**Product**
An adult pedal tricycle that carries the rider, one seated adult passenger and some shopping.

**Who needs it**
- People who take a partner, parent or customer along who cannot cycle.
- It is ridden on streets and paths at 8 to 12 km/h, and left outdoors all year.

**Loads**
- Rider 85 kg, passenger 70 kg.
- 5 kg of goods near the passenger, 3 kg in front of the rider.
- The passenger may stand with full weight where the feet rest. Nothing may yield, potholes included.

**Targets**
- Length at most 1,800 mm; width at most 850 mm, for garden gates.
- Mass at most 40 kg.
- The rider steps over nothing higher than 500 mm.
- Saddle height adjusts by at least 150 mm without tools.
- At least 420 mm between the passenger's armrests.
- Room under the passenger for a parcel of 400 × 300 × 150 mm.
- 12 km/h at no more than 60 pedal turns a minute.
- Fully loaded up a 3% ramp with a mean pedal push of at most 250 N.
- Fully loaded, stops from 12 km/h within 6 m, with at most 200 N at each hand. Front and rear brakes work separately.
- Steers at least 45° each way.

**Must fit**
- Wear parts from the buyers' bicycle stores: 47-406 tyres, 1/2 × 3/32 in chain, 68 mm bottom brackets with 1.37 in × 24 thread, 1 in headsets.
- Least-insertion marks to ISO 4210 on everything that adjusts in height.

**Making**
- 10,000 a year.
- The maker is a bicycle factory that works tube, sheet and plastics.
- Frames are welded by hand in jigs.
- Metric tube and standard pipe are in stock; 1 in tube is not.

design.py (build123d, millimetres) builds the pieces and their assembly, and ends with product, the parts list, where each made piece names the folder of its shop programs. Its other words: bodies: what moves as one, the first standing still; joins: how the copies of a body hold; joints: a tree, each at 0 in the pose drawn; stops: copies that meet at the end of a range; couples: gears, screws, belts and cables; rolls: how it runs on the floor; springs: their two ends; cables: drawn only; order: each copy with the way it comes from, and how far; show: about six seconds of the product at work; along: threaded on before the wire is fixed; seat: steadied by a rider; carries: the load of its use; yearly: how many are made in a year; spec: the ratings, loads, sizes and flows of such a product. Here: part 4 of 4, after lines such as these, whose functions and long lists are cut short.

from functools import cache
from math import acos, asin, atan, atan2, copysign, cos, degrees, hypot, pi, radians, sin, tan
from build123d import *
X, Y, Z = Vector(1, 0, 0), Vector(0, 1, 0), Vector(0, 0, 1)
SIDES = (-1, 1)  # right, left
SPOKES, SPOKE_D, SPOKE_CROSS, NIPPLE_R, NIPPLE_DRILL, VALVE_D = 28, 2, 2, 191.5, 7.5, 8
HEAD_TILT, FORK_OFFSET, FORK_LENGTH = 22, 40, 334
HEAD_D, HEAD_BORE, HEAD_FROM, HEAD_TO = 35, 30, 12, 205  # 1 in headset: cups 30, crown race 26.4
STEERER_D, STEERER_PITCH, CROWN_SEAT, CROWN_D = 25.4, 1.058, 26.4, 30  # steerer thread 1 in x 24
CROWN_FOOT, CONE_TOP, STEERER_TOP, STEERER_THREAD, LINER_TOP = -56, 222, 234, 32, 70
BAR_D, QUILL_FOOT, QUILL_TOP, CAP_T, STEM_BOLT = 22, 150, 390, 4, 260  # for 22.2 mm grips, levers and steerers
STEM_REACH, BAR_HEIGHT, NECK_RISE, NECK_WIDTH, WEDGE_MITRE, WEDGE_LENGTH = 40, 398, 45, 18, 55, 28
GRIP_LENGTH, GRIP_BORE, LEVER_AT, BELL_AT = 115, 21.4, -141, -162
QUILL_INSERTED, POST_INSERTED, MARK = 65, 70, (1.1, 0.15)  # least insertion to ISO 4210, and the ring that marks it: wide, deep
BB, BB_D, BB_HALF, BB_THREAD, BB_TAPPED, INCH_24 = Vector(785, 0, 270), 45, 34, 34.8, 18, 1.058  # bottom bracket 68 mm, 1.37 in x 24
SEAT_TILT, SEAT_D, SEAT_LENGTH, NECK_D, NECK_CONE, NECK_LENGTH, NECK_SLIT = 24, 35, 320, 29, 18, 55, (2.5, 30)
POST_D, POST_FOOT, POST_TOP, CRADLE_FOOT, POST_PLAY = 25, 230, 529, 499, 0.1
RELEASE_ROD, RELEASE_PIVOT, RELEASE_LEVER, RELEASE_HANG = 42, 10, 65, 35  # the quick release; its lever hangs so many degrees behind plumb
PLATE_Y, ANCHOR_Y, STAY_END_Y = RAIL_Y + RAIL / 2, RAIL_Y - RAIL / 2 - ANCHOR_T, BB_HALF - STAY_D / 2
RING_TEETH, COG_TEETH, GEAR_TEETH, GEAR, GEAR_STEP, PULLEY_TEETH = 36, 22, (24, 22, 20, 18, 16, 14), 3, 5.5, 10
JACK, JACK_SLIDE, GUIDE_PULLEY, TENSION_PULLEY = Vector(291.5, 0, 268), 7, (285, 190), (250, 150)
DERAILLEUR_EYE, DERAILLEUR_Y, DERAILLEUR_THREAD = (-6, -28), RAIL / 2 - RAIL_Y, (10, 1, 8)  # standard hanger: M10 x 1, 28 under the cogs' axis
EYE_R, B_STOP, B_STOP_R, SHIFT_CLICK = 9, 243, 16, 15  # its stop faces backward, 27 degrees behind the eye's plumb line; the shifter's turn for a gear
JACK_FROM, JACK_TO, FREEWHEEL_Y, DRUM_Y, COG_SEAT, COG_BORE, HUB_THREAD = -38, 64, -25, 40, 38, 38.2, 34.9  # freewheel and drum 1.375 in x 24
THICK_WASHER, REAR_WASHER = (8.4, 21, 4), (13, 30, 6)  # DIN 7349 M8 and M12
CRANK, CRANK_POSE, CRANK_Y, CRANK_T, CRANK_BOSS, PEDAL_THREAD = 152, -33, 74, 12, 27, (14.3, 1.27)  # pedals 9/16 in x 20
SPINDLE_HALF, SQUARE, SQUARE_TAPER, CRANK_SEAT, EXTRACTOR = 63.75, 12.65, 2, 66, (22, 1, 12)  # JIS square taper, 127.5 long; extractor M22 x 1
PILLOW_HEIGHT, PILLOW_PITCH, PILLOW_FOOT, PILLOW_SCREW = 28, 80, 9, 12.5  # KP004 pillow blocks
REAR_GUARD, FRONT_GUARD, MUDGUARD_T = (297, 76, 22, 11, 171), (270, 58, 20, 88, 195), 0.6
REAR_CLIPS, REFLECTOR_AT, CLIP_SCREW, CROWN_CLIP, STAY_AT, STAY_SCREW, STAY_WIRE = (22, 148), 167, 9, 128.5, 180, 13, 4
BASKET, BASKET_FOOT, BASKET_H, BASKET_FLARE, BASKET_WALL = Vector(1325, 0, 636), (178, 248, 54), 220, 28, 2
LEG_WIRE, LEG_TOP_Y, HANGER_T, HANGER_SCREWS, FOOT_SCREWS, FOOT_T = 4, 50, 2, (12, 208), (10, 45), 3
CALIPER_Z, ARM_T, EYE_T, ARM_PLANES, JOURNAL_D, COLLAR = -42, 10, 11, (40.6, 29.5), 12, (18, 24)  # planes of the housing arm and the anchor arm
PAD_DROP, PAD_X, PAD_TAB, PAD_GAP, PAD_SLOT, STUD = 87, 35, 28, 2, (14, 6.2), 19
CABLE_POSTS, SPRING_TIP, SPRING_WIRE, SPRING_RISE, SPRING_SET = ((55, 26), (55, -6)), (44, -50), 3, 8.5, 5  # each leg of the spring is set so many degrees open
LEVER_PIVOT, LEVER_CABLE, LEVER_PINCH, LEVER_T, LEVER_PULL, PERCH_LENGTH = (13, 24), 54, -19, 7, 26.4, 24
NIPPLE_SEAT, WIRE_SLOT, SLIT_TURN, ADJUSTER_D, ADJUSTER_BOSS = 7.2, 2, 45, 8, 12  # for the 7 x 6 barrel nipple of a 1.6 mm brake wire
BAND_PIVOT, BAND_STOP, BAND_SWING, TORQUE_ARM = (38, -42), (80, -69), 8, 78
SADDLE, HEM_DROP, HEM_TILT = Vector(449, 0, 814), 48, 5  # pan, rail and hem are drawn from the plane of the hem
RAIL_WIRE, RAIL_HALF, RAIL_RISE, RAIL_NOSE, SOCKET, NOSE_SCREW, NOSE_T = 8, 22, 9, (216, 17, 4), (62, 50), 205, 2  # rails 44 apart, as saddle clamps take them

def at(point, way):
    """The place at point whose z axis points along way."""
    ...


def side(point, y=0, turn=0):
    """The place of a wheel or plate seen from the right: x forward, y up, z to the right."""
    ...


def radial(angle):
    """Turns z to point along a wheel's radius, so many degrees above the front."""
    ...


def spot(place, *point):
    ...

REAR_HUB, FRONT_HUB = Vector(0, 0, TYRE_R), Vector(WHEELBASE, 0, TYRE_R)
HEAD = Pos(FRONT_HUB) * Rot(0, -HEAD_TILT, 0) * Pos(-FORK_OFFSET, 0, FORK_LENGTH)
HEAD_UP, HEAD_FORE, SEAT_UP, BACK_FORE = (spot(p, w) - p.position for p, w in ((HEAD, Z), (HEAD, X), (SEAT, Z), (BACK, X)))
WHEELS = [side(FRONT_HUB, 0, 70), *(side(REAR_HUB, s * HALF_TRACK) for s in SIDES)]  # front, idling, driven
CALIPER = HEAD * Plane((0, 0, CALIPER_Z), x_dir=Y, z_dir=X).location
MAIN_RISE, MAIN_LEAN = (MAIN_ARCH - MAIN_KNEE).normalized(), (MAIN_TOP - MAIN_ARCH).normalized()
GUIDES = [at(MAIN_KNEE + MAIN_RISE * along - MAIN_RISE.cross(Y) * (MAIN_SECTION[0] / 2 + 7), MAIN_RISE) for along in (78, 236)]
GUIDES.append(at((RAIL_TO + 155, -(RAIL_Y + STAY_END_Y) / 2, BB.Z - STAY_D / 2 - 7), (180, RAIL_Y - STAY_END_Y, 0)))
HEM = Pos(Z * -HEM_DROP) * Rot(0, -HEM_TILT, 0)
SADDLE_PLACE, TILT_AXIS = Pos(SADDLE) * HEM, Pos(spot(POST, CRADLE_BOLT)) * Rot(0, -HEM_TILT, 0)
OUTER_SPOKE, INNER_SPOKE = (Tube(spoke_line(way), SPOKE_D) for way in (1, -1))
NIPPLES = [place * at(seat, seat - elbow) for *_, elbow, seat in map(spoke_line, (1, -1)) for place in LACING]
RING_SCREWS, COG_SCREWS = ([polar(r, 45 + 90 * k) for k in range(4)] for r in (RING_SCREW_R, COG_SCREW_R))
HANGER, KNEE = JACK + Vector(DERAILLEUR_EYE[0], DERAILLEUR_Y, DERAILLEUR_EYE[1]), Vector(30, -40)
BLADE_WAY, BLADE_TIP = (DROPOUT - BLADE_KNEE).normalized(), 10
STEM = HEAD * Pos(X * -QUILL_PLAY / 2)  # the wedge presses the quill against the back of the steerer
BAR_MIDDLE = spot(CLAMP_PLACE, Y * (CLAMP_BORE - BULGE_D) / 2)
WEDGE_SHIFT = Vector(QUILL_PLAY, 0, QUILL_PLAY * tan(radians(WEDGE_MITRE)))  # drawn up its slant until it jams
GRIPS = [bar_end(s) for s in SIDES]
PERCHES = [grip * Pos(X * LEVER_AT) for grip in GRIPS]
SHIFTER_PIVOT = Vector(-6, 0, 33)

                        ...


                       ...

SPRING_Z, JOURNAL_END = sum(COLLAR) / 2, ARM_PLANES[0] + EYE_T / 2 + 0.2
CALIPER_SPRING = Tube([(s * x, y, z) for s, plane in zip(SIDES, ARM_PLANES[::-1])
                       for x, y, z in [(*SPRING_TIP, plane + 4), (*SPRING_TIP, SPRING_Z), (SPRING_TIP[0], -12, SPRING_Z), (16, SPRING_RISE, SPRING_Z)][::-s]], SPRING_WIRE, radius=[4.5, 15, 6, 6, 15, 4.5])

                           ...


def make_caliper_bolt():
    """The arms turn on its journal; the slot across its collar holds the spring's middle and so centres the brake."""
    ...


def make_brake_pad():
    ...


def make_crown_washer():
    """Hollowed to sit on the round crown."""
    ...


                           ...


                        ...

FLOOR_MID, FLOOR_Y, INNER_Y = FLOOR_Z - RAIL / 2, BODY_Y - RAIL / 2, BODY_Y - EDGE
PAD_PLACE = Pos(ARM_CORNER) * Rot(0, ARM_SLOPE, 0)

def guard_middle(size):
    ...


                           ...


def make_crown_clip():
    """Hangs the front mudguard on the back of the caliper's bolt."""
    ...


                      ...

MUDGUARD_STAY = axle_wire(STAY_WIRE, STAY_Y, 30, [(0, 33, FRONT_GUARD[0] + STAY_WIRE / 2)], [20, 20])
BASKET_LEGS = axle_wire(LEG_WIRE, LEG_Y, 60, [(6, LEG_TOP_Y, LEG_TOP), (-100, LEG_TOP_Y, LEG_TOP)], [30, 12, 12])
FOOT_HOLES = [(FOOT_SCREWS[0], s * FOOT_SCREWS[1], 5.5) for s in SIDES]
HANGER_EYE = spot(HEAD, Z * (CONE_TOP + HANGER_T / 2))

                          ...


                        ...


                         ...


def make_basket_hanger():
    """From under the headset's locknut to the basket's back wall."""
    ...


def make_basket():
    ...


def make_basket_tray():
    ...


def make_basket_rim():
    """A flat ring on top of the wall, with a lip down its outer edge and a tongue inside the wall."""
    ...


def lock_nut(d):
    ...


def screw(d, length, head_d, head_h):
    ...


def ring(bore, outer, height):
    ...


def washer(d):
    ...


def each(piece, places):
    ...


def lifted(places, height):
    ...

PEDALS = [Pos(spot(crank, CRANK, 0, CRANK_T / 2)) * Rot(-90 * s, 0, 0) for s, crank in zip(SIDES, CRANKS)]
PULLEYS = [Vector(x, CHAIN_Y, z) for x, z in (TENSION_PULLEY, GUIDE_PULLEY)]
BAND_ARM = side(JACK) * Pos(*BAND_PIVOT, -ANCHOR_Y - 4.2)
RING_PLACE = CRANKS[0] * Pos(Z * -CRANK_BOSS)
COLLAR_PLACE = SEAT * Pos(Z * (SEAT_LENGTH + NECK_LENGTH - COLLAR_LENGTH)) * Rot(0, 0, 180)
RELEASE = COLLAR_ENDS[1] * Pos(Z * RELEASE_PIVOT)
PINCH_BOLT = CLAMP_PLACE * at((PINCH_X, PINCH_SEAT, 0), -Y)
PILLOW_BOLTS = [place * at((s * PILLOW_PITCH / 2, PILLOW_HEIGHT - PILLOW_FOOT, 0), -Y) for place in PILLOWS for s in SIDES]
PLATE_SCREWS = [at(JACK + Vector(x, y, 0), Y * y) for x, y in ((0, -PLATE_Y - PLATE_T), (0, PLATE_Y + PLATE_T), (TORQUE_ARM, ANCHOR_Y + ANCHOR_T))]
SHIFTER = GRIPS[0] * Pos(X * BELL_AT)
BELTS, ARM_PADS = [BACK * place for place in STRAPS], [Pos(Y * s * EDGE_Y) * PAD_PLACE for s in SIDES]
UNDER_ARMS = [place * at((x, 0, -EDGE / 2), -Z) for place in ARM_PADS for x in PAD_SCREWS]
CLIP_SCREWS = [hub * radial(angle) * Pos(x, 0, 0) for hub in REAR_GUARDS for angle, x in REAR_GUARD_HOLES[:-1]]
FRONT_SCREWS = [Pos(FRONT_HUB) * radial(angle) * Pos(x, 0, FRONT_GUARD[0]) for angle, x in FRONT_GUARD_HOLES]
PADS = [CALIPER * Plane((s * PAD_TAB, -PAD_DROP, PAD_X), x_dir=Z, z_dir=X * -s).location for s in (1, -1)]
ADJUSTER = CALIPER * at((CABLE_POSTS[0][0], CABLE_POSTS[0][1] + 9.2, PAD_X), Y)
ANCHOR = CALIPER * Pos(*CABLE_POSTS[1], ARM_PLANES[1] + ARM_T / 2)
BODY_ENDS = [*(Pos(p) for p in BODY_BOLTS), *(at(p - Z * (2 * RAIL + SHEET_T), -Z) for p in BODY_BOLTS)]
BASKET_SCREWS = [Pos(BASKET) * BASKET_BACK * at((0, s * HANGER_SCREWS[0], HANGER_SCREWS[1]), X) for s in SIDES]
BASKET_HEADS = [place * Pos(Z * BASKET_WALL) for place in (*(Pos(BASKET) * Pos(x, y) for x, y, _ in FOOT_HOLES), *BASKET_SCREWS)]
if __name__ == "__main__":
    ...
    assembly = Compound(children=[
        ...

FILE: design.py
        CALIPER * make_caliper_bolt(),  # Caliper bolt-1
        CALIPER * Pos(Z * ARM_PLANES[0]) * make_housing_arm(),  # Housing arm-1
        CALIPER * Pos(Z * ARM_PLANES[1]) * make_anchor_arm(),  # Anchor arm-1
        CALIPER * CALIPER_SPRING.place * make_caliper_spring(),  # Caliper spring-1

        *each(make_crown_washer(), [CALIPER, CALIPER * Rot(0, 180, 0)]),  # Crown washer
        CALIPER * Pos(Z * JOURNAL_END) * ring(*THICK_WASHER),  # Caliper washer-1
        *each(lock_nut(8), [CALIPER * at(Z * z, Z * s) for z, s in ((JOURNAL_END + THICK_WASHER[2], 1), (-COLLAR[0] - 2, -1))]),  # Caliper nut
        *each(make_brake_pad(), PADS),  # Brake pad
        ADJUSTER * make_cable_adjuster(),  # Cable adjuster-1
        ANCHOR * make_anchor_bolt(),  # Anchor bolt-1
        *each(lock_nut(6), [place * at(Z * -ARM_T, -Z) for place in (*PADS, ANCHOR)]),  # Stud nut

        Pos(FRONT_HUB) * radial(guard_middle(FRONT_GUARD)) * make_front_mudguard(),  # Front mudguard-1
        HEAD * Pos(Z * CALIPER_Z) * make_crown_clip(),  # Crown clip-1
        Pos(FRONT_HUB) * radial(STAY_AT) * Rot(0, 0, 180) * MUDGUARD_STAY.place * make_mudguard_stay(),  # Mudguard stay-1
        Pos(FRONT_HUB) * radial(STAY_AT) * Pos(Z * FRONT_GUARD[0]) * make_stay_clip(),  # Stay clip-1
        *each(screw(5, 10, 9.5, 2.75), [place * Pos(Z * lift) for place, lift in zip(FRONT_SCREWS, (2, 1, 1))]),  # Clip screw
        *each(lock_nut(5), [place * at(Z * -(MUDGUARD_T + sink), -Z) for place, sink in zip(FRONT_SCREWS, (0.03, 0.55, 0.55))]),  # Clip nut
        Pos(BASKET) * make_basket(),  # Basket-1
        Pos(BASKET) * make_basket_tray(),  # Basket tray-1
        Pos(BASKET + Z * BASKET_H) * make_basket_rim(),  # Basket rim-1
        Pos(FRONT_HUB) * BASKET_LEGS.place * make_basket_legs(),  # Basket legs-1
        Pos(BASKET - Z * (BASKET_WALL + LEG_WIRE + FOOT_T)) * make_basket_plate(),  # Basket plate-1
        Pos(HANGER_EYE) * make_basket_hanger(),  # Basket hanger-1
        *each(washer(5), BASKET_HEADS),  # Basket washer
        *each(screw(5, 20, 9.5, 2.75), lifted(BASKET_HEADS[:2], 1.2)),  # Foot screw
        *each(lock_nut(5), [Pos(BASKET) * at((x, y, -BASKET_WALL - LEG_WIRE - FOOT_T), -Z) for x, y, _ in FOOT_HOLES]),  # Foot nut
        *each(screw(5, 12, 9.5, 2.75), lifted(BASKET_HEADS[2:], 1.2)),  # Hanger screw
        *each(lock_nut(5), [place * at(Z * -HANGER_T, -Z) for place in BASKET_SCREWS]),  # Hanger nut
    ])


RED, BLACK, ZINC = "#b3171f paint", "black paint", "zinc steel"
LAP_BELT = "lap belt, 25 mm webbing 820 + 160 long, with adjustable buckle and sewn-in anchor plates"


def made(material, finish, names, **more):
    return {name: {"folder": name.lower().replace(" ", "_"), "material": material, "finish": finish, **more} for name in names.split(", ")}


def bought(kind, names, finish=None, **more):
    return {name: {"bought": kind, **({"finish": finish} if finish else {}), **more} for name in names.split(", ")}


def thread(male, d, pitch, start, end):
    return {"male": male, "d": d, "pitch": pitch, "from": tuple(start), "to": tuple(end)}


def spoke_thread(wire):
    *_, bend, tip = wire.points
    return thread(True, SPOKE_D, 0.45, tip + (bend - tip).normalized() * 12, tip)


def copies(names, *numbers):
    """The copies of these numbers, or the first, of each piece named."""
    return [f"{name}-{k}" for name in names.split(", ") for k in numbers or [1]]


def wheel_copies(name, count, wheel):
    return copies(name, *range(wheel * count + 1, (wheel + 1) * count + 1))


BOTH, FOUR, NEXT_FOUR = (1, 2), (1, 2, 3, 4), (5, 6, 7, 8)
FLANGES = [wheel_copies("Hub flange", 2, wheel) for wheel in range(3)]
HUBS = ["Front hub-1", *copies("Rear hub", *BOTH)]
SPOKES_OF = [wheel_copies("Outer spoke, Inner spoke", SPOKES // 2, wheel) for wheel in range(3)]
WHEEL_OF = [[HUBS[k], *FLANGES[k], *SPOKES_OF[k], *wheel_copies("Nipple", SPOKES, k), *copies("Rim, Rim tape, Tyre, Inner tube", k + 1)] for k in range(3)]
SHAFT_OF = {k: [*WHEEL_OF[k], *copies("Half shaft, Circlip, Hub key, Rear washer, Rear nut", k), *copies("Pillow ring, Pillow screw", 2 * k - 1, 2 * k)] for k in BOTH}

DOWN = -Z
LEVER_AXES = [place.position - spot(place, Z) for place in PERCHES]
ARM_SWING = degrees(PAD_GAP / (PAD_DROP + 4))


def joined(how, name, others):
    return [[name, other, how] for other in others]


def paired(how, first, second):
    return [[a, b, how] for a, b in zip(first, second)]


def hinge(name, on, point, axis=Y, **more):
    return {"name": name, "type": "hinge", "on": on, "moves": name, "at": tuple(point), "axis": tuple(axis), **more}


def slide(name, on, point, axis, low, high, holder, **more):
    return {**hinge(name, on, point, axis, range=[low, high], holds_by=holder), "type": "slide", **more}


def put(names, way=None, travel=40, **more):
    return {"put": names.split(", ") if isinstance(names, str) else names, **({"from": tuple(way), "travel": travel} if way else {}), **more}


def put_on(names, places, way=Z, travel=40, first=1):
    """Each copy comes along its own axis."""
    return [put(f"{name}-{k}", spot(place, way) - place.position, travel) for name in names.split(", ") for k, place in enumerate(places, first)]


def put_sides(names, travel=40, first=1):
    """The right copy from the right, the left one from the left."""
    return [put(f"{name}-{k}", Y * s, travel) for name in names.split(", ") for k, s in enumerate(SIDES, first)]


def group(name, *steps):
    return {"group": name, "steps": list(steps)}


def wheel_steps(k):
    return [put([HUBS[k]]), put(FLANGES[k][:1], -Y), put(FLANGES[k][1:], Y), put(SPOKES_OF[k], Y, 90), put(f"Rim-{k + 1}", Y, 90),  # spokes are hooked in one by one
            *put_on("Nipple", [WHEELS[k] * place for place in NIPPLES], first=k * SPOKES + 1), *(put(copies(name, k + 1), Y, 90) for name in ("Rim tape", "Inner tube", "Tyre"))]


def shaft_steps(k, way):
    return [put(f"Circlip-{k}", way, 380), *(put(copies("Pillow block, Pillow ring", n), way, 380) for n in (2 * k - 1, 2 * k)), put(copies("Pillow screw", 2 * k - 1, 2 * k), DOWN), put(f"Hub key-{k}", X)]


def weld_nut_steps(*numbers):
    return [put(f"Pillow nut-{k}", path=[(0, 0, 2), (0, -40, 0)]) for k in numbers]


def bearing_step(name, k, way, travel=60):
    return put(copies(f"{name} inner ring, {name} outer ring", k), way, travel)


def cable(d, *stations):
    return {"d": d, "finish": "black rubber", "through": [[body, tuple(point), tuple(Vector(way).normalized())] for body, point, way in stations]}


def down_the_frame(s):
    """A cable's way from the head tube through the guides and under the bottom bracket."""
    y = Y * s * 2.5
    return [("frame", spot(HEAD, 12, s * 26, 130), -HEAD_UP - X), ("frame", (1128, s * 17, 572), -MAIN_LEAN - Z * 0.3),
            *(("frame", guide.position + y, -MAIN_RISE) for guide in GUIDES[1::-1]), ("frame", BB + y + Vector(10, 0, -42), -X),
            ("frame", GUIDES[2].position + y, GUIDES[2].position - spot(GUIDES[2], Z))]


def by_perch(body, perch, x):
    return body, spot(perch, x, LEVER_CABLE, 0), perch.position - spot(perch, X)


FRONT_HOUSING = [by_perch("handlebar", PERCHES[0], -ADJUSTER_BOSS - 15), ("stem", BAR_MIDDLE + Vector(60, 20, 160), (0, 1, -0.8)), ("fork", spot(HEAD, 42, 55, 190), -HEAD_UP),
                 ("housing arm", spot(ADJUSTER, Z * 14), -HEAD_UP)]
REAR_HOUSING = [by_perch("handlebar", PERCHES[1], -ADJUSTER_BOSS - 15), ("stem", BAR_MIDDLE + Vector(45, 40, -20), DOWN), *down_the_frame(1), ("frame", spot(side(JACK), BAND_STOP[0] + 8, BAND_STOP[1], -ANCHOR_Y - 2), -X)]
GEAR_HOUSING = [("handlebar", spot(GRIPS[0], BELL_AT - 21, 40, 22), (1, 0.6, -0.5)), ("stem", BAR_MIDDLE + Vector(55, -15, -30), DOWN), *down_the_frame(-1),
                *(("frame", HANGER + Vector(x, -13, z), way) for x, z, way in ((125, 2, -X), (20, 50, -X), (-100, 5, DOWN), (-24, -12, (2, 0, 1))))]
SADDLE_DOWN, SADDLE_UP = SEAT_LENGTH + NECK_LENGTH - CRADLE_FOOT, SEAT_LENGTH + NECK_LENGTH - POST_INSERTED - POST_FOOT
STEM_DOWN, STEM_UP = LINER_TOP - QUILL_FOOT + WEDGE_LENGTH - WEDGE_SHIFT.Z, STEERER_TOP - QUILL_FOOT - QUILL_INSERTED
SADDLE_TILT, SETBACK = [-112.5, 92.5], (-9.5, 14)  # the loosened saddle swings until it meets the post, and slides until the jaws meet the rail's bends
GEARS = [GEAR - len(GEAR_TEETH) + 1, GEAR]  # from the gear drawn, to the smallest cog and to the largest
BAR_TILT, STEERING_LOCK = [-225, 115.5], 90  # the loosened bar swings until it meets the basket

product = {
    "name": "Pedal tricycle with passenger body",
    "yearly": 10000,
    "pieces": {
        **made("mild steel S235", RED, "Head tube, Crank shell, Head gusset, Frame tie, Cable guide, Floor side, Floor end, Floor rib, Tug lug, "
               "Edging, Seat bar, Opening sill, Opening jamb, Sill foot, Back hoop, Back bar, Back batten, Arm loop, Arm sleeve, Screw sleeve"),
        **made("structural steel S355", RED, "Main tube, Seat tube, Step brace, Lower stay, Right stay, Left stay, Rail post, Frame rail, Side plate, Anchor plate, "
               "Derailleur hanger, Guard tab, Centre bracket, Axle bracket, Floor bearer, Body sleeve, Steerer, Steerer liner, Crown, Right blade, Left blade"),
        **made("structural steel S355", RED, "Floor sheet, Mudguard clip"),
        **made("steel DC01", RED, "Side panel, Back panel, Rear mudguard, Front mudguard"),
        **made("steel DC01", ZINC, "Crown clip, Stay clip, Basket plate, Nose plate"),
        **made("mild steel S235", ZINC, "Front hub, Hub flange, Front spacer, Hub sleeve, Jack sleeve, Jack spacer, Stem wedge"),
        **made("structural steel S355", ZINC, "Rear hub"),
        **made("structural steel S355", "chrome", "Handlebar, Quill, Stem cap, Stem head, Seat post"),
        **made("mild steel S235", BLACK, "Basket hanger"),
        **made("structural steel S355", BLACK, "Right crank, Left crank, Ring carrier"),
        **made("spring steel", "blackened steel", "Saddle rail"),
        **made("structural steel S355", "blackened steel", "Chainring, Cog flange, Cog carrier, Jack hub"),  # black zinc
        **made("steel C45", "blackened steel", "Cog"),
        **made("alloy steel 42CrMo4", "blackened steel", "Half shaft, Jack spindle"),  # bar that comes quenched and tempered; black zinc
        **made("steel C45", ZINC, "Front axle"),
        **made("bolt steel 23MnB4", ZINC, "Caliper bolt"),
        **made("aluminium 6061-T6", BLACK, "Housing arm, Anchor arm"),
        **made("aluminium 6061-T6", RED, "Seat collar"),
        **made("stainless steel 304", "stainless steel", "Mudguard stay, Basket legs", flexible=True),  # hard-drawn wire
        **made("stainless spring steel 301", "stainless steel", "Caliper spring", flexible=True),
        **made("aluminium 6063-T6", "aluminium", "Rim"),  # its ends are pinned at a seam
        **made("aluminium 6061-T6", "aluminium", "Brake lever"),
        **made("PA6-GF30", "black plastic", "Lever perch"),
        **made("PP", "#1c1c1e plastic", "Chain guard, Saddle pan, Arm pad"),
        **made("PP", "#c8201e plastic", "Guard disc"),
        **made("PP", "#d4552c plastic", "Basket"),  # all PP is stabilised against sunlight
        **made("PP", "white plastic", "Basket tray, Basket rim"),
        **made("rubber EPDM", "#454547 plastic", "Grip"),
        **made("rubber EPDM", "black rubber", "Mud flap"),
        **made("foam", "#d8d2b8 plastic", "Seat foam, Back foam, Saddle pad"),
        **made("leather", "#8a4a3c plastic", "Seat cover, Back cover"), **made("leather", "#232428 plastic", "Saddle cover"),
        **made("plywood", "plywood", "Seat board, Back board"),
        **bought("tyre 47-406", "Tyre", "black rubber", material="rubber NR", grams=550),
        **bought("inner tube 47-406 with car valve", "Inner tube", "black rubber", material="rubber NR", grams=130),
        **bought("rim tape 406 x 18", "Rim tape", "black rubber", material="rubber NR", grams=15),
        **bought("spoke 14 G x 180", "Outer spoke", "stainless steel", material="stainless steel 304", flexible=True, threads=[spoke_thread(OUTER_SPOKE)]),
        **bought("spoke 14 G x 180", "Inner spoke", "stainless steel", material="stainless steel 304", flexible=True, threads=[spoke_thread(INNER_SPOKE)]),
        **bought("spoke nipple 14 G", "Nipple", "chrome", material="brass C360", grams=1, threads=[thread(False, SPOKE_D, 0.45, Z * 2.5, Z * -10)]),
        **bought("BEARING 6000", "Front inner ring, Front outer ring"),
        **bought("BEARING 6902", "Jack inner ring, Jack outer ring"),
        **bought("pillow block KP004, 20 mm bore, sealed", "Pillow block", ZINC, material="zinc", grams=130),
        **bought("pillow block KP004, 20 mm bore, sealed", "Pillow ring", "steel", material="bearing steel 100Cr6", grams=60,
                 threads=[thread(False, 5, 0.8, (0, -15.5, PILLOW_SCREW), (0, -10, PILLOW_SCREW))]),

        **bought("bicycle chain 1/2 x 3/32 in, 122 links", "Front chain", "#4a4038 paint", material="steel C45", grams=350),
        **bought("bicycle chain 1/2 x 3/32 in, 68 links", "Rear chain", "#4a4038 paint", material="steel C45", grams=195),
        **bought("6-speed freewheel 14-24 with two pawls", "Freewheel core", "blackened steel", material="steel C45", grams=170, threads=[thread(False, HUB_THREAD, INCH_24, Z * (2.5 - FREEWHEEL_Y), Z * -JACK_FROM)]),
        **bought("6-speed freewheel 14-24 with two pawls", "Freewheel cogs", "blackened steel", material="steel C45", grams=290),

        **bought("rear derailleur, 6-speed", "Derailleur", BLACK, material="aluminium A380", grams=170, threads=[thread(True, *DERAILLEUR_THREAD[:2], Z * 0, Z * -DERAILLEUR_THREAD[2])]),
        **bought("rear derailleur, 6-speed", "Derailleur cage", BLACK, material="steel DC01", grams=90),
        **bought("rear derailleur, 6-speed", "Pulley", "#c8201e plastic", material="acetal (POM)", grams=8),
        **bought("indexed thumb shifter, 6-speed, with clamp", "Shifter", "black plastic", material="PA6-GF30", grams=52),
        **bought("indexed thumb shifter, 6-speed, with clamp", "Shifter lever", "black plastic", material="PA6-GF30", grams=8),
        **bought("seat quick release M6", "Collar bolt", "chrome", material="bolt steel 23MnB4", threads=[thread(True, 6, 1, Z * (18 - RELEASE_ROD), Z * -RELEASE_ROD)]),
        **bought("seat quick release M6", "Collar lever", "aluminium", material="aluminium A380"),
        **bought("round nut M6 of a seat quick release", "Collar nut", "chrome", material="aluminium 6061-T6", threads=[thread(False, 6, 1, Z * 0, Z * 10)]),
        **bought("saddle clamp band for a 25 mm post, serrated", "Saddle cradle", BLACK, material="mild steel S235", grams=50),
        **bought("saddle clamp jaw for 8 mm rails, serrated", "Rail jaw", BLACK, material="mild steel S235", grams=20),
        **bought("band brake 90 with return spring", "Brake drum", "blackened steel", material="steel DC01", grams=150, threads=[thread(False, HUB_THREAD, INCH_24, Z * (DRUM_Y + 2.5), Z * (JACK_TO - 4))]),
        **bought("band brake 90 with return spring", "Brake cover", BLACK, material="steel DC01", grams=220),
        **bought("band brake 90 with return spring", "Brake arm", ZINC, material="steel DC01", grams=13),
        **bought("bottom bracket 68 x 127.5, 1.37 in x 24", "Bracket cartridge", "blackened steel", material="steel C45", grams=130, threads=[thread(True, BB_THREAD, INCH_24, Z * (BB_HALF - 14), Z * BB_HALF)]),  # left-handed
        **bought("bottom bracket 68 x 127.5, 1.37 in x 24", "Crank spindle", "blackened steel", material="alloy steel 42CrMo4", grams=220,
                 threads=[thread(False, 8, 1, Z * s * SPINDLE_HALF, Z * s * (SPINDLE_HALF - 18)) for s in SIDES]),
        **bought("bottom bracket cup 1.37 in x 24", "Bracket cup", "blackened steel", material="steel C45", grams=50, threads=[thread(True, BB_THREAD, INCH_24, Z * -BB_HALF, Z * (14 - BB_HALF))]),
        **bought("platform pedal 9/16 in x 20", "Pedal spindle", "blackened steel", material="alloy steel 42CrMo4", grams=90, threads=[thread(True, *PEDAL_THREAD, Z * (1 - CRANK_T), Z * 0)]),  # the left one is left-handed
        **bought("platform pedal 9/16 in x 20", "Pedal", "#1c1c1e plastic", material="PP", grams=90),
        **bought("headset cup 1 in with ball cage", "Head cup", BLACK, material="bearing steel 100Cr6", grams=40),
        **bought("headset crown race 26.4", "Crown race", BLACK, material="bearing steel 100Cr6", grams=20),
        **bought("headset cone 1 in x 24", "Head cone", BLACK, material="bearing steel 100Cr6", grams=35, threads=[thread(False, STEERER_D, STEERER_PITCH, Z * (HEAD_TO + 6), Z * CONE_TOP)]),
        **bought("headset locknut 1 in x 24", "Head locknut", BLACK, material="mild steel S235", grams=30, threads=[thread(False, STEERER_D, STEERER_PITCH, Z * 0, Z * 11)]),
        **bought("bicycle bell with clamp", "Bell", "chrome", material="steel DC01", grams=45),
        **bought("hook-and-loop strap 20 x 210", "Lever strap", "black plastic", material="fabric", grams=5),
        **bought("brake pad with M6 stud", "Brake pad", "#9a9a9a plastic", material="rubber EPDM", grams=14, threads=[thread(True, 6, 1, Z * 0, Z * -STUD)]),
        **bought("brake cable anchor bolt M6", "Anchor bolt", ZINC, material="bolt steel 23MnB4", threads=[thread(True, 6, 1, Z * 0, Z * -STUD)]),
        **bought("brake cable adjuster M6 with lock ring", "Cable adjuster", "chrome", material="brass C360", threads=[thread(True, 6, 1, Z * 0, Z * -18)]),
        **bought("slotted barrel adjuster M8 with lock ring", "Lever adjuster", "aluminium", material="aluminium 6061-T6", threads=[thread(True, ADJUSTER_D, 1.25, Z * 0, Z * -15)]),
        **bought("brake seating washer 8 x 20", "Crown washer", "aluminium", material="aluminium 6061-T6"),
        **bought("rear reflector with M5 stud", "Reflector", "#7a1010 plastic", material="acrylic", grams=15, threads=[thread(True, 5, 0.8, Z * 0, Z * -9)]),
        **bought(LAP_BELT, "Long belt", "black plastic", material="fabric", grams=25), **bought(LAP_BELT, "Short belt", "black plastic", material="fabric", grams=12),
        **bought(LAP_BELT, "Belt anchor", BLACK, material="structural steel S355"),
        **bought("circlip DIN 471 20x1.2", "Circlip", ZINC, material="spring steel"),
        **bought("parallel key DIN 6885 6x6x36", "Cog key", "steel", material="steel C45"),
        **bought("parallel key DIN 6885 5x5x56", "Hub key", "steel", material="steel C45"),
        **bought("washer DIN 7349 M8", "Caliper washer, Jack washer", ZINC, material="mild steel S235"),
        **bought("washer DIN 7349 M12", "Rear washer", ZINC, material="mild steel S235"),
        **bought("washer ISO 7093 M5", "Belt washer, Basket washer", ZINC, material="mild steel S235"),
        **bought("ISO7089 M10", "Front washer", ZINC), **bought("ISO7089 M8", "Body washer", ZINC),
        **bought("ISO4017 M8x65", "Body bolt", ZINC), **bought("ISO4017 M8x16", "Torque arm screw", ZINC), **bought("ISO4017 M6x50", "Arm bolt", ZINC),
        **bought("ISO4017 M8x70", "Cradle bolt", BLACK), **bought("ISO4017 M6x35", "Tug screw", ZINC), **bought("ISO4017 M8x25", "Pinch bolt", "chrome"),
        **bought("stem expander bolt M8 x 260", "Stem bolt", "chrome", material="bolt steel 23MnB4", threads=[thread(True, 8, 1.25, Z * (50 - STEM_BOLT), Z * -STEM_BOLT)]),
        **bought("serrated flange screw M8 x 25", "Pillow bolt", ZINC, material="bolt steel 23MnB4", threads=[thread(True, 8, 1.25, Z * 0, Z * -25)]),
        **bought("serrated flange screw M8 x 20", "Plate screw", ZINC, material="bolt steel 23MnB4", threads=[thread(True, 8, 1.25, Z * 0, Z * -20)]),
        **bought("weld nut DIN 929 M8", "Pillow nut", RED, material="cold-heading steel C10C", threads=[thread(False, 8, 1.25, Z * -0.8, Z * 6.5)]),
        **bought("crank screw M8 x 1 x 15 with serrated flange", "Crank screw", BLACK, material="bolt steel 23MnB4", threads=[thread(True, 8, 1, Z * 0, Z * -15)]),
        **bought("ISO7380 M5x30", "Belt screw", ZINC), **bought("ISO7380 M5x20", "Lever screw, Foot screw", ZINC),
        **bought("ISO7380 M5x12", "Guard screw, Hanger screw", ZINC), **bought("ISO7380 M5x10", "Mudguard screw, Clip screw", ZINC),
        **bought("ISO7380 M6x12", "Ring screw", ZINC), **bought("ISO7380 M6x16", "Cog screw", ZINC), **bought("ISO4026 M6x8", "Carrier screw"), **bought("ISO4026 M5x5", "Pillow screw"),  # these take threadlocker
        **bought("TAPPING 4.8x19", "Nose screw", ZINC), **bought("TAPPING 4.2x30", "Seat screw", ZINC), **bought("TAPPING 4.2x13", "Back screw, Boss screw", ZINC), **bought("TAPPING 4.2x28", "Pad screw", ZINC), **bought("TAPPING 2.9x9.5", "Disc screw", ZINC),
        **bought("ISO7040 M5", "Belt nut, Mudguard nut, Reflector nut, Guard nut, Lever nut, Clip nut, Foot nut, Hanger nut", ZINC),
        **bought("ISO7040 M6", "Arm nut, Stud nut, Cog nut", ZINC), **bought("ISO7040 M8", "Body nut, Caliper nut, Torque arm nut", ZINC), **bought("ISO7040 M8", "Cradle nut", BLACK),
        **bought("ISO10511 M10x1", "Stay nut", ZINC), **bought("ISO7040 M12", "Rear nut", ZINC),
        **bought("ISO4032 M6", "Ring nut, Tug nut", ZINC), **bought("ISO4032 M10x1", "Front nut", ZINC),
    },
    "bodies": {
        "frame": ["Main tube-1"],
        "quick release": ["Collar lever-1"], "saddle": copies("Seat post, Saddle cradle"), "saddle tilt": copies("Cradle bolt, Cradle nut") + copies("Rail jaw", *FOUR),
        "setback": copies("Saddle rail, Saddle pan, Saddle pad, Saddle cover, Nose plate, Nose screw"),
        "fork": [*copies("Steerer, Steerer liner, Crown, Right blade, Left blade, Crown race, Head cone, Head locknut, Caliper bolt, Caliper spring, Caliper washer, Front mudguard, Crown clip, "
                         "Mudguard stay, Stay clip, Front axle, Hub sleeve, Basket, Basket tray, Basket rim, Basket legs, Basket plate, Basket hanger"),
                 *copies("Crown washer, Caliper nut, Front inner ring, Front spacer, Front nut, Stay nut, Foot screw, Foot nut, Hanger screw, Hanger nut", *BOTH),
                 *copies("Clip screw, Clip nut", 1, 2, 3), *copies("Front washer", *FOUR, 5, 6), *copies("Basket washer", *FOUR)],
        "stem": copies("Quill, Stem head, Stem cap, Stem wedge, Stem bolt, Pinch bolt"),
        "handlebar": copies("Handlebar, Shifter, Bell, Lever strap") + copies("Grip, Lever perch, Lever adjuster", *BOTH) + copies("Lever screw, Lever nut", *FOUR),
        "front wheel": WHEEL_OF[0] + copies("Front outer ring", *BOTH),
        "axle": [*SHAFT_OF[2], *copies("Cog key, Cog carrier, Carrier screw"), *copies("Cog, Cog flange", 2), *copies("Cog screw, Cog nut", *NEXT_FOUR)], "idling wheel": SHAFT_OF[1],
        "jackshaft": copies("Jack hub, Cog, Cog flange, Freewheel core, Brake drum") + copies("Cog screw, Cog nut", *FOUR) + copies("Jack outer ring", 1, 2, 3),
        "freewheel": ["Freewheel cogs-1"], "shifter": ["Shifter lever-1"], "cage": ["Derailleur cage-1"],
        "cranks": copies("Crank spindle, Ring carrier, Chainring, Right crank, Left crank") + copies("Crank screw, Pedal spindle", *BOTH) + copies("Ring screw, Ring nut", *FOUR),
        "right pedal": ["Pedal-1"], "left pedal": ["Pedal-2"], "tension pulley": ["Pulley-1"], "guide pulley": ["Pulley-2"],
        "front lever": ["Brake lever-1"], "rear lever": ["Brake lever-2"], "band arm": ["Brake arm-1"],
        "housing arm": copies("Housing arm, Brake pad, Stud nut, Cable adjuster"),
        "anchor arm": ["Anchor arm-1", "Brake pad-2", "Anchor bolt-1", *copies("Stud nut", 2, 3)],
    },
    "joins": [
        # MIG welds of frame, body, seat frame, fork and stem; panels are spot welded
        *joined("weld", "Main tube-1", copies("Head tube, Crank shell, Seat tube, Step brace") + copies("Head gusset, Cable guide", *BOTH)),
        *joined("weld", "Head tube-1", copies("Head gusset", *BOTH)),
        *joined("weld", "Seat tube-1", copies("Crank shell, Step brace, Right stay, Left stay")),
        *joined("weld", "Lower stay-1", copies("Crank shell, Right stay, Rail post") + ["Cable guide-3", *copies("Guard tab", *BOTH)]),
        *joined("weld", "Lower stay-2", ["Crank shell-1", "Left stay-1", "Rail post-2"]),
        *(weld for k in BOTH for weld in joined("weld", f"Side plate-{k}", copies("Rail post, Frame rail, Tug lug", k))), *paired("weld", copies("Rail post", *BOTH), copies("Frame rail", *BOTH)),
        *(weld for k in BOTH for weld in joined("weld", f"Anchor plate-{k}", copies("Rail post, Frame rail, Lower stay", k) + ["Frame tie-1"])),
        *paired("weld", copies("Frame rail", 1, 2, 1), copies("Centre bracket", *BOTH) + ["Derailleur hanger-1"]),
        *(weld for k in BOTH for weld in joined("weld", f"Floor side-{k}", copies("Floor end, Floor bearer, Floor rib", *BOTH) + copies("Edging, Side panel, Axle bracket", k))),
        *joined("weld", "Floor sheet-1", copies("Floor side, Floor end, Floor bearer, Floor rib, Sill foot", *BOTH)), ["Floor end-1", "Back panel-1", "weld"],
        *(weld for k in BOTH for weld in joined("weld", f"Edging-{k}", [*copies("Seat bar", *BOTH), f"Side panel-{k}", "Back panel-1"])),
        *joined("weld", "Opening sill-1", copies("Opening jamb, Sill foot", *BOTH)), *joined("weld", "Seat bar-2", copies("Opening jamb", *BOTH)),
        *paired("weld", copies("Side panel", 1, 1, 2, 2), copies("Mudguard clip", *FOUR)),
        *paired("weld", copies("Centre bracket, Axle bracket", 1, 1, 2, 2), copies("Pillow nut", 1, 2, 5, 6, 3, 4, 7, 8)),
        *joined("weld", "Back hoop-1", ["Back bar-1", *copies("Arm loop, Back batten", *BOTH)]), *joined("weld", "Back bar-1", copies("Back batten", *BOTH)),
        *paired("weld", copies("Frame rail", 1, 2, 1, 2) + copies("Floor bearer", 1, 1, 2, 2), copies("Body sleeve", *FOUR, *NEXT_FOUR)),
        *paired("weld", copies("Edging, Arm loop", 1, 1, 2, 2), copies("Arm sleeve", *FOUR, *NEXT_FOUR)),
        *paired("weld", copies("Seat bar", 1, 1, 2, 2) + copies("Back hoop", 1, 1) + copies("Arm loop", 1, 1, 2, 2), copies("Screw sleeve", *range(1, 11))),
        *joined("weld", "Crown-1", copies("Steerer, Right blade, Left blade")),
        ["Steerer-1", "Steerer liner-1", "press"],  # before the fork is welded
        *joined("weld", "Quill-1", copies("Stem head, Stem cap")),
        *paired("weld", copies("Ring carrier, Jack hub, Cog carrier"), ["Right crank-1", *copies("Cog flange", *BOTH)]),
        *(seam for hub, flanges in zip(HUBS, FLANGES) for seam in joined("braze", hub, flanges)),
        ["Basket-1", "Basket rim-1", "weld"],  # hot plate
        *joined("press", "Head tube-1", copies("Head cup", *BOTH)), ["Steerer-1", "Crown race-1", "press"],  # on seats left bare by the powder coat
        # the hubs' bearing seats are ground last, after the flanges are brazed or welded on
        *joined("press", "Front hub-1", copies("Front outer ring", *BOTH)), *joined("press", "Jack hub-1", copies("Jack outer ring", 1, 2, 3)),
        *joined("press", "Handlebar-1", copies("Grip", *BOTH)), ["Saddle pan-1", "Saddle rail-1", "press"], ["Seat post-1", "Saddle cradle-1", "clamp"],
        *paired("snap", copies("Half shaft", *BOTH), copies("Circlip", *BOTH)),
        *joined("clamp", "Handlebar-1", copies("Shifter, Bell") + copies("Lever perch", *BOTH)), ["Seat tube-1", "Seat collar-1", "clamp"], ["Grip-1", "Lever strap-1", "press"],  # the strap is wound tight round the rubber
        *paired("press", copies("Rim", 1, 2, 3), copies("Rim tape", 1, 2, 3)),  # made smaller, and drawn as stretched on the rim
        *paired("snap", copies("Rim", 1, 2, 3), copies("Tyre", 1, 2, 3)),  # levered on, and held by its wire beads and the air
        ["Saddle pan-1", "Saddle pad-1", "overmould"],
        *paired("glue", copies("Seat board, Seat board, Back board, Back board, Saddle pad"), copies("Seat foam, Seat cover, Back foam, Back cover, Saddle cover")),  # the covers are stapled too
    ],
    "joints": [
        {**hinge("steering", "frame", HEAD.position, HEAD_UP, range=[-STEERING_LOCK, STEERING_LOCK], holds_by="hand"), "moves": "fork"},  # no stop: the cables end the turn
        hinge("quick release", "frame", RELEASE.position, RELEASE.position - spot(RELEASE, Y), range=[0, 90], holds_by=copies("Collar bolt, Collar lever")),  # shut past centre
        # post and stem go up as far as the ring that marks their least insertion
        slide("saddle", "frame", COLLAR_PLACE.position, SEAT_UP, SADDLE_DOWN, SADDLE_UP, ["Seat tube-1", "Seat post-1"], comes_out=True),
        hinge("saddle tilt", "saddle", TILT_AXIS.position, range=SADDLE_TILT, holds_by=["Saddle cradle-1", "Rail jaw-1"]),
        slide("setback", "saddle tilt", spot(TILT_AXIS, Z * RAIL_RISE), X.rotate(Axis.Y, -HEM_TILT), *SETBACK, ["Rail jaw-3", "Saddle rail-1"]),
        slide("stem", "fork", spot(STEM, Z * QUILL_FOOT), HEAD_UP, STEM_DOWN, STEM_UP, ["Stem wedge-1", "Steerer-1"], comes_out=True),
        hinge("handlebar", "stem", BAR_MIDDLE, range=BAR_TILT, holds_by=["Stem head-1", "Handlebar-1"]),
        hinge("front wheel", "fork", FRONT_HUB), hinge("cranks", "frame", BB, holds_by="hand"),  # the rider's feet hold the cranks
        hinge("jackshaft", "frame", JACK),  # its spindle also slides in the plates to tighten the rear chain
        hinge("freewheel", "jackshaft", JACK, holds_by=["Freewheel core-1", "Freewheel cogs-1"]),  # its pawls hold one way only
        hinge("axle", "frame", REAR_HUB + Y * FLOOR_Y), hinge("idling wheel", "frame", REAR_HUB - Y * FLOOR_Y),
        hinge("right pedal", "cranks", PEDALS[0].position), hinge("left pedal", "cranks", PEDALS[1].position),
        hinge("shifter", "handlebar", spot(SHIFTER, SHIFTER_PIVOT), spot(SHIFTER, Z) - SHIFTER.position, range=[k * SHIFT_CLICK for k in GEARS], holds_by=copies("Shifter, Shifter lever")),
        slide("cage", "frame", spot(side(HANGER), KNEE), Y, *(k * GEAR_STEP for k in GEARS), copies("Derailleur, Derailleur cage")),
        hinge("tension pulley", "cage", PULLEYS[0]), hinge("guide pulley", "cage", PULLEYS[1]),
        *(hinge(name, "handlebar", spot(place, *LEVER_PIVOT, 0), axis, range=[0, LEVER_PULL], holds_by="hand") for name, place, axis in zip(("front lever", "rear lever"), PERCHES, LEVER_AXES)),
        hinge("housing arm", "fork", spot(CALIPER, Z * ARM_PLANES[0]), -HEAD_FORE, range=[0, ARM_SWING]),
        hinge("anchor arm", "fork", spot(CALIPER, Z * ARM_PLANES[1]), HEAD_FORE, range=[0, ARM_SWING]),
        hinge("band arm", "frame", spot(BAND_ARM, Z * 2), -Y, range=[0, BAND_SWING]),
    ],
    "stops": [
        {"joint": "saddle", "at": SADDLE_DOWN, "between": ["Saddle cradle-1", "Seat tube-1"]}, {"joint": "stem", "at": STEM_DOWN, "between": ["Stem wedge-1", "Steerer liner-1"]},
        *({"joint": "saddle tilt", "at": end, "between": [end_piece, "Seat post-1"]} for end, end_piece in zip(SADDLE_TILT, copies("Saddle pan, Nose plate"))),
        *({"joint": "setback", "at": end, "between": ["Saddle rail-1", jaw]} for end, jaw in zip(SETBACK, copies("Rail jaw", 1, 3))),
        *({"joint": name, "at": end, "between": [f"Brake lever-{k}", f"{other}-{k}"]} for k, name in ((1, "front lever"), (2, "rear lever")) for end, other in ((0, "Lever perch"), (LEVER_PULL, "Grip"))),
        *({"joint": name, "at": ARM_SWING, "between": [f"Brake pad-{k}", "Rim-1"]} for k, name in ((1, "housing arm"), (2, "anchor arm"))),
        *({"joint": "band arm", "at": end, "between": ["Brake arm-1", "Brake cover-1"]} for end in (0, BAND_SWING)),
    ],
    "couples": [
        {"follows": "jackshaft", "drive": "cranks", "between": ["Freewheel cogs-1", "Chainring-1"], "belt": "Front chain-1"},
        {"follows": "tension pulley", "drive": "cranks", "between": ["Pulley-1", "Chainring-1"], "belt": "Front chain-1"},
        {"follows": "guide pulley", "drive": "cranks", "between": ["Pulley-2", "Chainring-1"], "belt": "Front chain-1", "crossed": True},
        {"follows": "axle", "drive": "jackshaft", "between": ["Cog-2", "Cog-1"], "belt": "Rear chain-1"},
        # the pads touch after 5 degrees of the lever and the band after 7, and wire and housing stretch by the rest; the ratios are means over the whole stroke
        *({"follows": arm, "drive": "front lever", "ratio": ARM_SWING / LEVER_PULL, "cable": True} for arm in ("housing arm", "anchor arm")),
        {"follows": "band arm", "drive": "rear lever", "ratio": BAND_SWING / LEVER_PULL, "cable": True},
        {"follows": "cage", "drive": "shifter", "ratio": GEAR_STEP / SHIFT_CLICK, "cable": True},
    ],
    "springs": [{"copy": "Caliper spring-1", "from": ["anchor arm", tuple(spot(CALIPER, -SPRING_TIP[0], SPRING_TIP[1], ARM_PLANES[1]))], "to": ["housing arm", tuple(spot(CALIPER, *SPRING_TIP, ARM_PLANES[0]))]}],
    "rolls": {"along": [1, 0, 0], "wheels": [["front wheel", "Tyre-1"], ["idling wheel", "Tyre-2"], ["axle", "Tyre-3"]], "driven_by": "axle"},

    "cables": [
        cable(5, *FRONT_HOUSING), cable(1.6, by_perch("front lever", PERCHES[0], LEVER_PIVOT[0]), *FRONT_HOUSING, ("anchor arm", spot(ANCHOR, Z * 0.8), -HEAD_UP)),
        cable(5, *REAR_HOUSING), cable(1.6, by_perch("rear lever", PERCHES[1], LEVER_PIVOT[0]), *REAR_HOUSING, ("band arm", spot(BAND_ARM, 0, -27, 2), -X)),
        cable(4, *GEAR_HOUSING), cable(1.2, ("shifter", spot(SHIFTER, SHIFTER_PIVOT + Vector(-10, 0, -3)), (1, 0.6, 0)), *GEAR_HOUSING, ("cage", spot(side(HANGER), KNEE + Z * 19), (2, 0, -1))),
    ],

    "order": [
        group("frame", put("Main tube-1"), put("Head tube-1", HEAD_UP, 250), put("Crank shell-1", Y, 100), put("Step brace-1", MAIN_RISE.cross(Y), 80), put("Seat tube-1", SEAT_UP, 220),
              *put_sides("Head gusset"), put("Right stay-1, Left stay-1", -X, 60), put(copies("Lower stay", *BOTH), -X - Z, 60),
              put(copies("Rail post", *BOTH), -X), put(copies("Frame rail", *BOTH), Z), put(copies("Body sleeve", *FOUR), Z),
              put(copies("Anchor plate", *BOTH), DOWN, 100), put("Frame tie-1", DOWN), *put_sides("Side plate"), put(copies("Tug lug", *BOTH), DOWN), put("Derailleur hanger-1", DOWN, 120), put(copies("Centre bracket", *BOTH), DOWN),
              *weld_nut_steps(1, 2, 5, 6), put(copies("Cable guide", 1, 2, 3), X - Z), put(copies("Guard tab", *BOTH), X + Z, 30)),
        group("body", put("Floor side-1"), put(copies("Floor end, Floor bearer, Floor rib", *BOTH), Y), put("Floor side-2", Y), put(copies("Axle bracket", *BOTH), DOWN),
              *weld_nut_steps(3, 4, 7, 8), put(copies("Body sleeve", *NEXT_FOUR), Z), put("Floor sheet-1", Z), put(copies("Edging, Sill foot", *BOTH), Z), put(copies("Arm sleeve", *FOUR), Z),
              put("Opening sill-1", Z), put(copies("Opening jamb", *BOTH), X), put(copies("Seat bar", *BOTH), Z), put(copies("Screw sleeve", *FOUR), Z), put("Back panel-1", -X, 100),
              *put_sides("Side panel"), put(copies("Mudguard clip", 1, 2), -Y), put(copies("Mudguard clip", 3, 4), Y)),
        group("fork", put("Steerer-1"), put("Steerer liner-1", -HEAD_UP, 130), put("Crown-1", -HEAD_UP, 60), put("Right blade-1", -Y), put("Left blade-1", Y), put("Crown race-1", HEAD_UP, 260)),
        group("seat cushion", put("Seat board-1"), put("Seat foam-1", Z), put("Seat cover-1", Z, 60)),
        group("back cushion", put("Back board-1"), put("Back foam-1", BACK_FORE, 60), put("Back cover-1", BACK_FORE, 60)),
        group("seat frame", put("Back hoop-1"), put("Back bar-1", BACK_FORE), put(copies("Back batten", *BOTH), -BACK_FORE), put(copies("Arm loop", *BOTH), BACK_FORE),
              put(copies("Arm sleeve", *NEXT_FOUR), DOWN), put(copies("Screw sleeve", 5, 6), -BACK_FORE), *put_on("Screw sleeve", 4 * [PAD_PLACE], first=7),
              put("@back cushion", BACK_FORE, 80), put(copies("Back screw", *FOUR), -BACK_FORE),
              *put_on("Belt washer", BELTS), put("Long belt-1, Short belt-1, Belt anchor-1, Belt anchor-2", BACK_FORE, 20), *put_on("Belt screw", BELTS), *put_on("Belt nut", BELTS, -Z),
              *put_on("Arm pad", ARM_PADS, Z, 90), *put_on("Pad screw", UNDER_ARMS)),
        group("front wheel", *wheel_steps(0), bearing_step("Front", 1, -Y), put("Hub sleeve-1", Y, 70), bearing_step("Front", 2, Y), put("Front axle-1", Y, 170), *put_sides("Front spacer", 60)),
        group("idling wheel", *wheel_steps(1)), group("driven wheel", *wheel_steps(2)),
        group("carrier", put("Cog carrier-1"), put("Cog flange-2", -Y), put("Cog-2", -Y), put(copies("Cog screw", *NEXT_FOUR), -Y), put(copies("Cog nut", *NEXT_FOUR), Y)),
        group("right shaft", put("Half shaft-1"), *shaft_steps(1, -Y)),
        group("left shaft", put("Half shaft-2"), put("Cog key-1", X), put("@carrier", -Y, 70), put("Carrier screw-1", DOWN), *shaft_steps(2, Y)),
        group("jackshaft", put("Jack hub-1"), put("Cog flange-1", Y, 60), put("Cog-1", Y, 60), put(copies("Cog screw", *FOUR), Y), put(copies("Cog nut", *FOUR), -Y),
              bearing_step("Jack", 1, -Y), put("Jack spindle-1", Y, 200), bearing_step("Jack", 2, Y), bearing_step("Jack", 3, Y),
              put("Freewheel core-1, Freewheel cogs-1", -Y, 90), put("Brake drum-1, Brake cover-1, Brake arm-1", Y, 90), put("Jack sleeve-1", -Y, 60), put("Jack spacer-1", Y)),
        group("right crank", put("Right crank-1"), put("Ring carrier-1", Y)),
        group("guard", put("Chain guard-1"), put("Guard disc-1", -Y), put(copies("Disc screw", *BOTH), -Y)),
        group("saddle", put("Saddle pan-1"), put("Saddle pad-1", Z, 100), put("Saddle cover-1", Z, 120), put("Saddle rail-1", spot(HEM, -Z) - HEM.position, 60),
              *put_on("Nose plate, Nose screw", [SADDLE_PLACE], -Z), *(put(f"Rail jaw-{k}", path=[(0, -6 * s, 0), (0, 0, -60)]) for k, s in enumerate(SIDES, 1)),
              put("Saddle cradle-1", -SEAT_UP, 60), *(put(f"Rail jaw-{k}", path=[(0, 6 * s, 0), (0, 0, -60)]) for k, s in enumerate(SIDES, 3)),
              put("Cradle bolt-1", -Y, 120), put("Cradle nut-1", Y, 60), put("Seat post-1", -SEAT_UP, 70)),
        group("stem", put("Quill-1"), put("Stem cap-1", HEAD_UP), put("Stem head-1", HEAD_FORE), put("Stem bolt-1", HEAD_UP, 280), put("Stem wedge-1", -HEAD_UP)),
        group("handlebar", put("@stem"), put("Handlebar-1", along="Stem head-1"), *put_on("Pinch bolt", [PINCH_BOLT]),
              put("Shifter-1, Shifter lever-1", spot(SHIFTER, X) - SHIFTER.position, 220), *put_on("Bell", GRIPS[1:], X, 220),
              *put_on("Lever perch, Grip", GRIPS, X, 170), *put_on("Lever strap", GRIPS[:1], X, 120), *put_on("Lever adjuster", GRIPS, -X, 20),
              *put_on("Brake lever", GRIPS, Y, 60), *(put(copies(name, 2 * k - 1, 2 * k), axis * s * t) for k, s, axis in zip(BOTH, SIDES, LEVER_AXES) for name, t in (("Lever screw", 1), ("Lever nut", -1)))),
        group("housing arm", put("Housing arm-1"), put("Brake pad-1", -Y), put("Stud nut-1", Y), put("Cable adjuster-1", HEAD_UP)),
        group("anchor arm", put("Anchor arm-1"), put("Brake pad-2", Y), put("Stud nut-2", -Y), put("Anchor bolt-1", HEAD_FORE), put("Stud nut-3", -HEAD_FORE)),
        group("caliper", put("Caliper bolt-1"), put("Caliper spring-1", HEAD_UP), put("@anchor arm", HEAD_FORE, 60), put("@housing arm", HEAD_FORE, 60),
              put("Caliper washer-1", HEAD_FORE), put("Caliper nut-1", HEAD_FORE), put("Crown washer-1", -HEAD_FORE, 60)),
        group("front mudguard", put("Front mudguard-1"), *put_on("Crown clip", FRONT_SCREWS[:1]), put("Mudguard stay-1", -X, 320), put("Stay clip-1", -X),
              *put_on("Clip screw", FRONT_SCREWS), *put_on("Clip nut", FRONT_SCREWS, -Z)),
        group("basket", put("Basket-1"), put("Basket rim-1", Z), put("Basket tray-1", DOWN)),

        put("@frame"), put("Head cup-1", -HEAD_UP), put("Head cup-2", HEAD_UP), put("Bracket cartridge-1, Crank spindle-1", -Y, 150), put("Bracket cup-1", Y, 70),
        put("@jackshaft", path=[(2 * JACK_SLIDE, 0, 0), (0, 0, -140)]), put("Jack washer-1", DOWN, 120), *put_on("Plate screw", PLATE_SCREWS[:2]),
        put("Torque arm screw-1", path=[(0, 16.5, 0), (-25, 0, -100)]), put("Torque arm nut-1", -Y, 20), put(copies("Tug nut", *BOTH), -X, 20), put(copies("Tug screw", *BOTH), -X, 50),
        put("Derailleur-1, Derailleur cage-1, Pulley-1, Pulley-2", path=[(0, -9, 0), (0, 0, -100)]),
        put("@body", Z, 150), *put_on("Body washer", BODY_ENDS), put(copies("Body bolt", *FOUR), Z, 320), put(copies("Body nut", *FOUR), DOWN),
        put("@right shaft, @left shaft", DOWN, 100), *put_on("Pillow bolt", PILLOW_BOLTS),
        put("Chainring-1", -Y, 60), put("Front chain-1", in_place="threaded"), put("Rear chain-1", in_place="threaded"),
        put("@guard", path=[(26, 0, 0), (0, -80, 0)]), put("Guard screw-1", -Y), put("Guard nut-1", Y, 12), put("Boss screw-1", Y, 20),
        put("@right crank", -Y, 60), *(put(f"Ring nut-{k}", path=[(0, 3.4, 0), tuple((spot(RING_PLACE, p) - RING_PLACE.position) * 4)]) for k, p in enumerate(RING_SCREWS, 1)),
        put(copies("Ring screw", *FOUR), -Y, 14), put("Left crank-1", Y), *put_sides("Crank screw"),
        *(put(copies("Pedal spindle, Pedal", k), Y * s) for k, s in enumerate(SIDES, 1)),
        put(copies("Rear mudguard", *BOTH), Z, 120), *put_on("Mudguard screw", CLIP_SCREWS), *put_on("Mudguard nut", CLIP_SCREWS, -Z),
        *(put(copies(name, *BOTH), spot(radial(REFLECTOR_AT), way)) for name, way in (("Mud flap", Z), ("Reflector", Z), ("Reflector nut", -Z))),
        put("@idling wheel", -Y, 160), put("@driven wheel", Y, 160), *put_sides("Rear washer, Rear nut"),
        put("@seat cushion", Z), put(copies("Seat screw", *FOUR), path=[(0, 0, -45), (700, 0, 0)]), put("@seat frame", Z, 80), put(copies("Arm bolt", *FOUR), Z, 70),
        *(put(copies("Arm nut", k, k + 1), path=[(0, 0, -40), (0, y, 0), (650, 0, 0)]) for k, y in ((1, 60), (3, -60))),
        put("Seat collar-1", SEAT_UP), put("@saddle", SEAT_UP, 200), put("Collar bolt-1, Collar lever-1", Y, 50), put("Collar nut-1", -Y),
        put("@fork", -HEAD_UP, 300), put("Head cone-1", HEAD_UP), put("Basket hanger-1", HEAD_UP), put("Head locknut-1", HEAD_UP), put("@handlebar", HEAD_UP, 150),
        put("Crown washer-2", -HEAD_FORE, 15), put("@front mudguard", -HEAD_UP, 300), put("@caliper", HEAD_FORE, 80), put("Caliper nut-2", -HEAD_FORE, 15),
        put("@front wheel", BLADE_WAY.rotate(Axis.Y, -HEAD_TILT), 200), *put_sides("Front washer, Front nut"),  # the stay is sprung aside for these
        *put_sides("Front washer", first=3), put("Basket legs-1", X, 400), *put_sides("Front washer", first=5), *put_sides("Stay nut"),  # the legs are sprung over the axle's ends
        put("@basket", X, 300), put("Basket plate-1", Y, 200),
        *put_on("Basket washer", BASKET_HEADS), put(copies("Foot screw", *BOTH), Z, 250), put(copies("Foot nut", *BOTH), DOWN, 15),
        *put_on("Hanger screw", BASKET_SCREWS), *put_on("Hanger nut", BASKET_SCREWS, -Z, 15),
    ],
    "show": [
        {"move": {"cranks": 360, "right pedal": -360, "left pedal": -360}, "seconds": 3, "steady": True},
        {"move": {"front lever": LEVER_PULL, "rear lever": LEVER_PULL}, "seconds": 0.6}, {"move": {"front lever": 0, "rear lever": 0, "steering": 35}, "seconds": 0.9},
        {"move": {"steering": -35}, "seconds": 1.2}, {"move": {"steering": 0}, "seconds": 0.6},
    ],
    "seat": "Saddle cover-1",
    "carries": [{"on": ["Saddle cover-1"], "newtons": 950}, {"on": ["Seat cover-1"], "newtons": 800}, {"on": ["Floor sheet-1"], "newtons": 800}, {"on": ["Basket-1"], "newtons": 40}],
    "spec": {"size": [1941, 846, 1125], "grams": 44700, "use": "bicycle, outdoor",
             "loads": [{"joint": "cranks", "newton_metres": 145}, {"joint": "front lever", "newtons": 180}, {"joint": "rear lever", "newtons": 180}]},
}
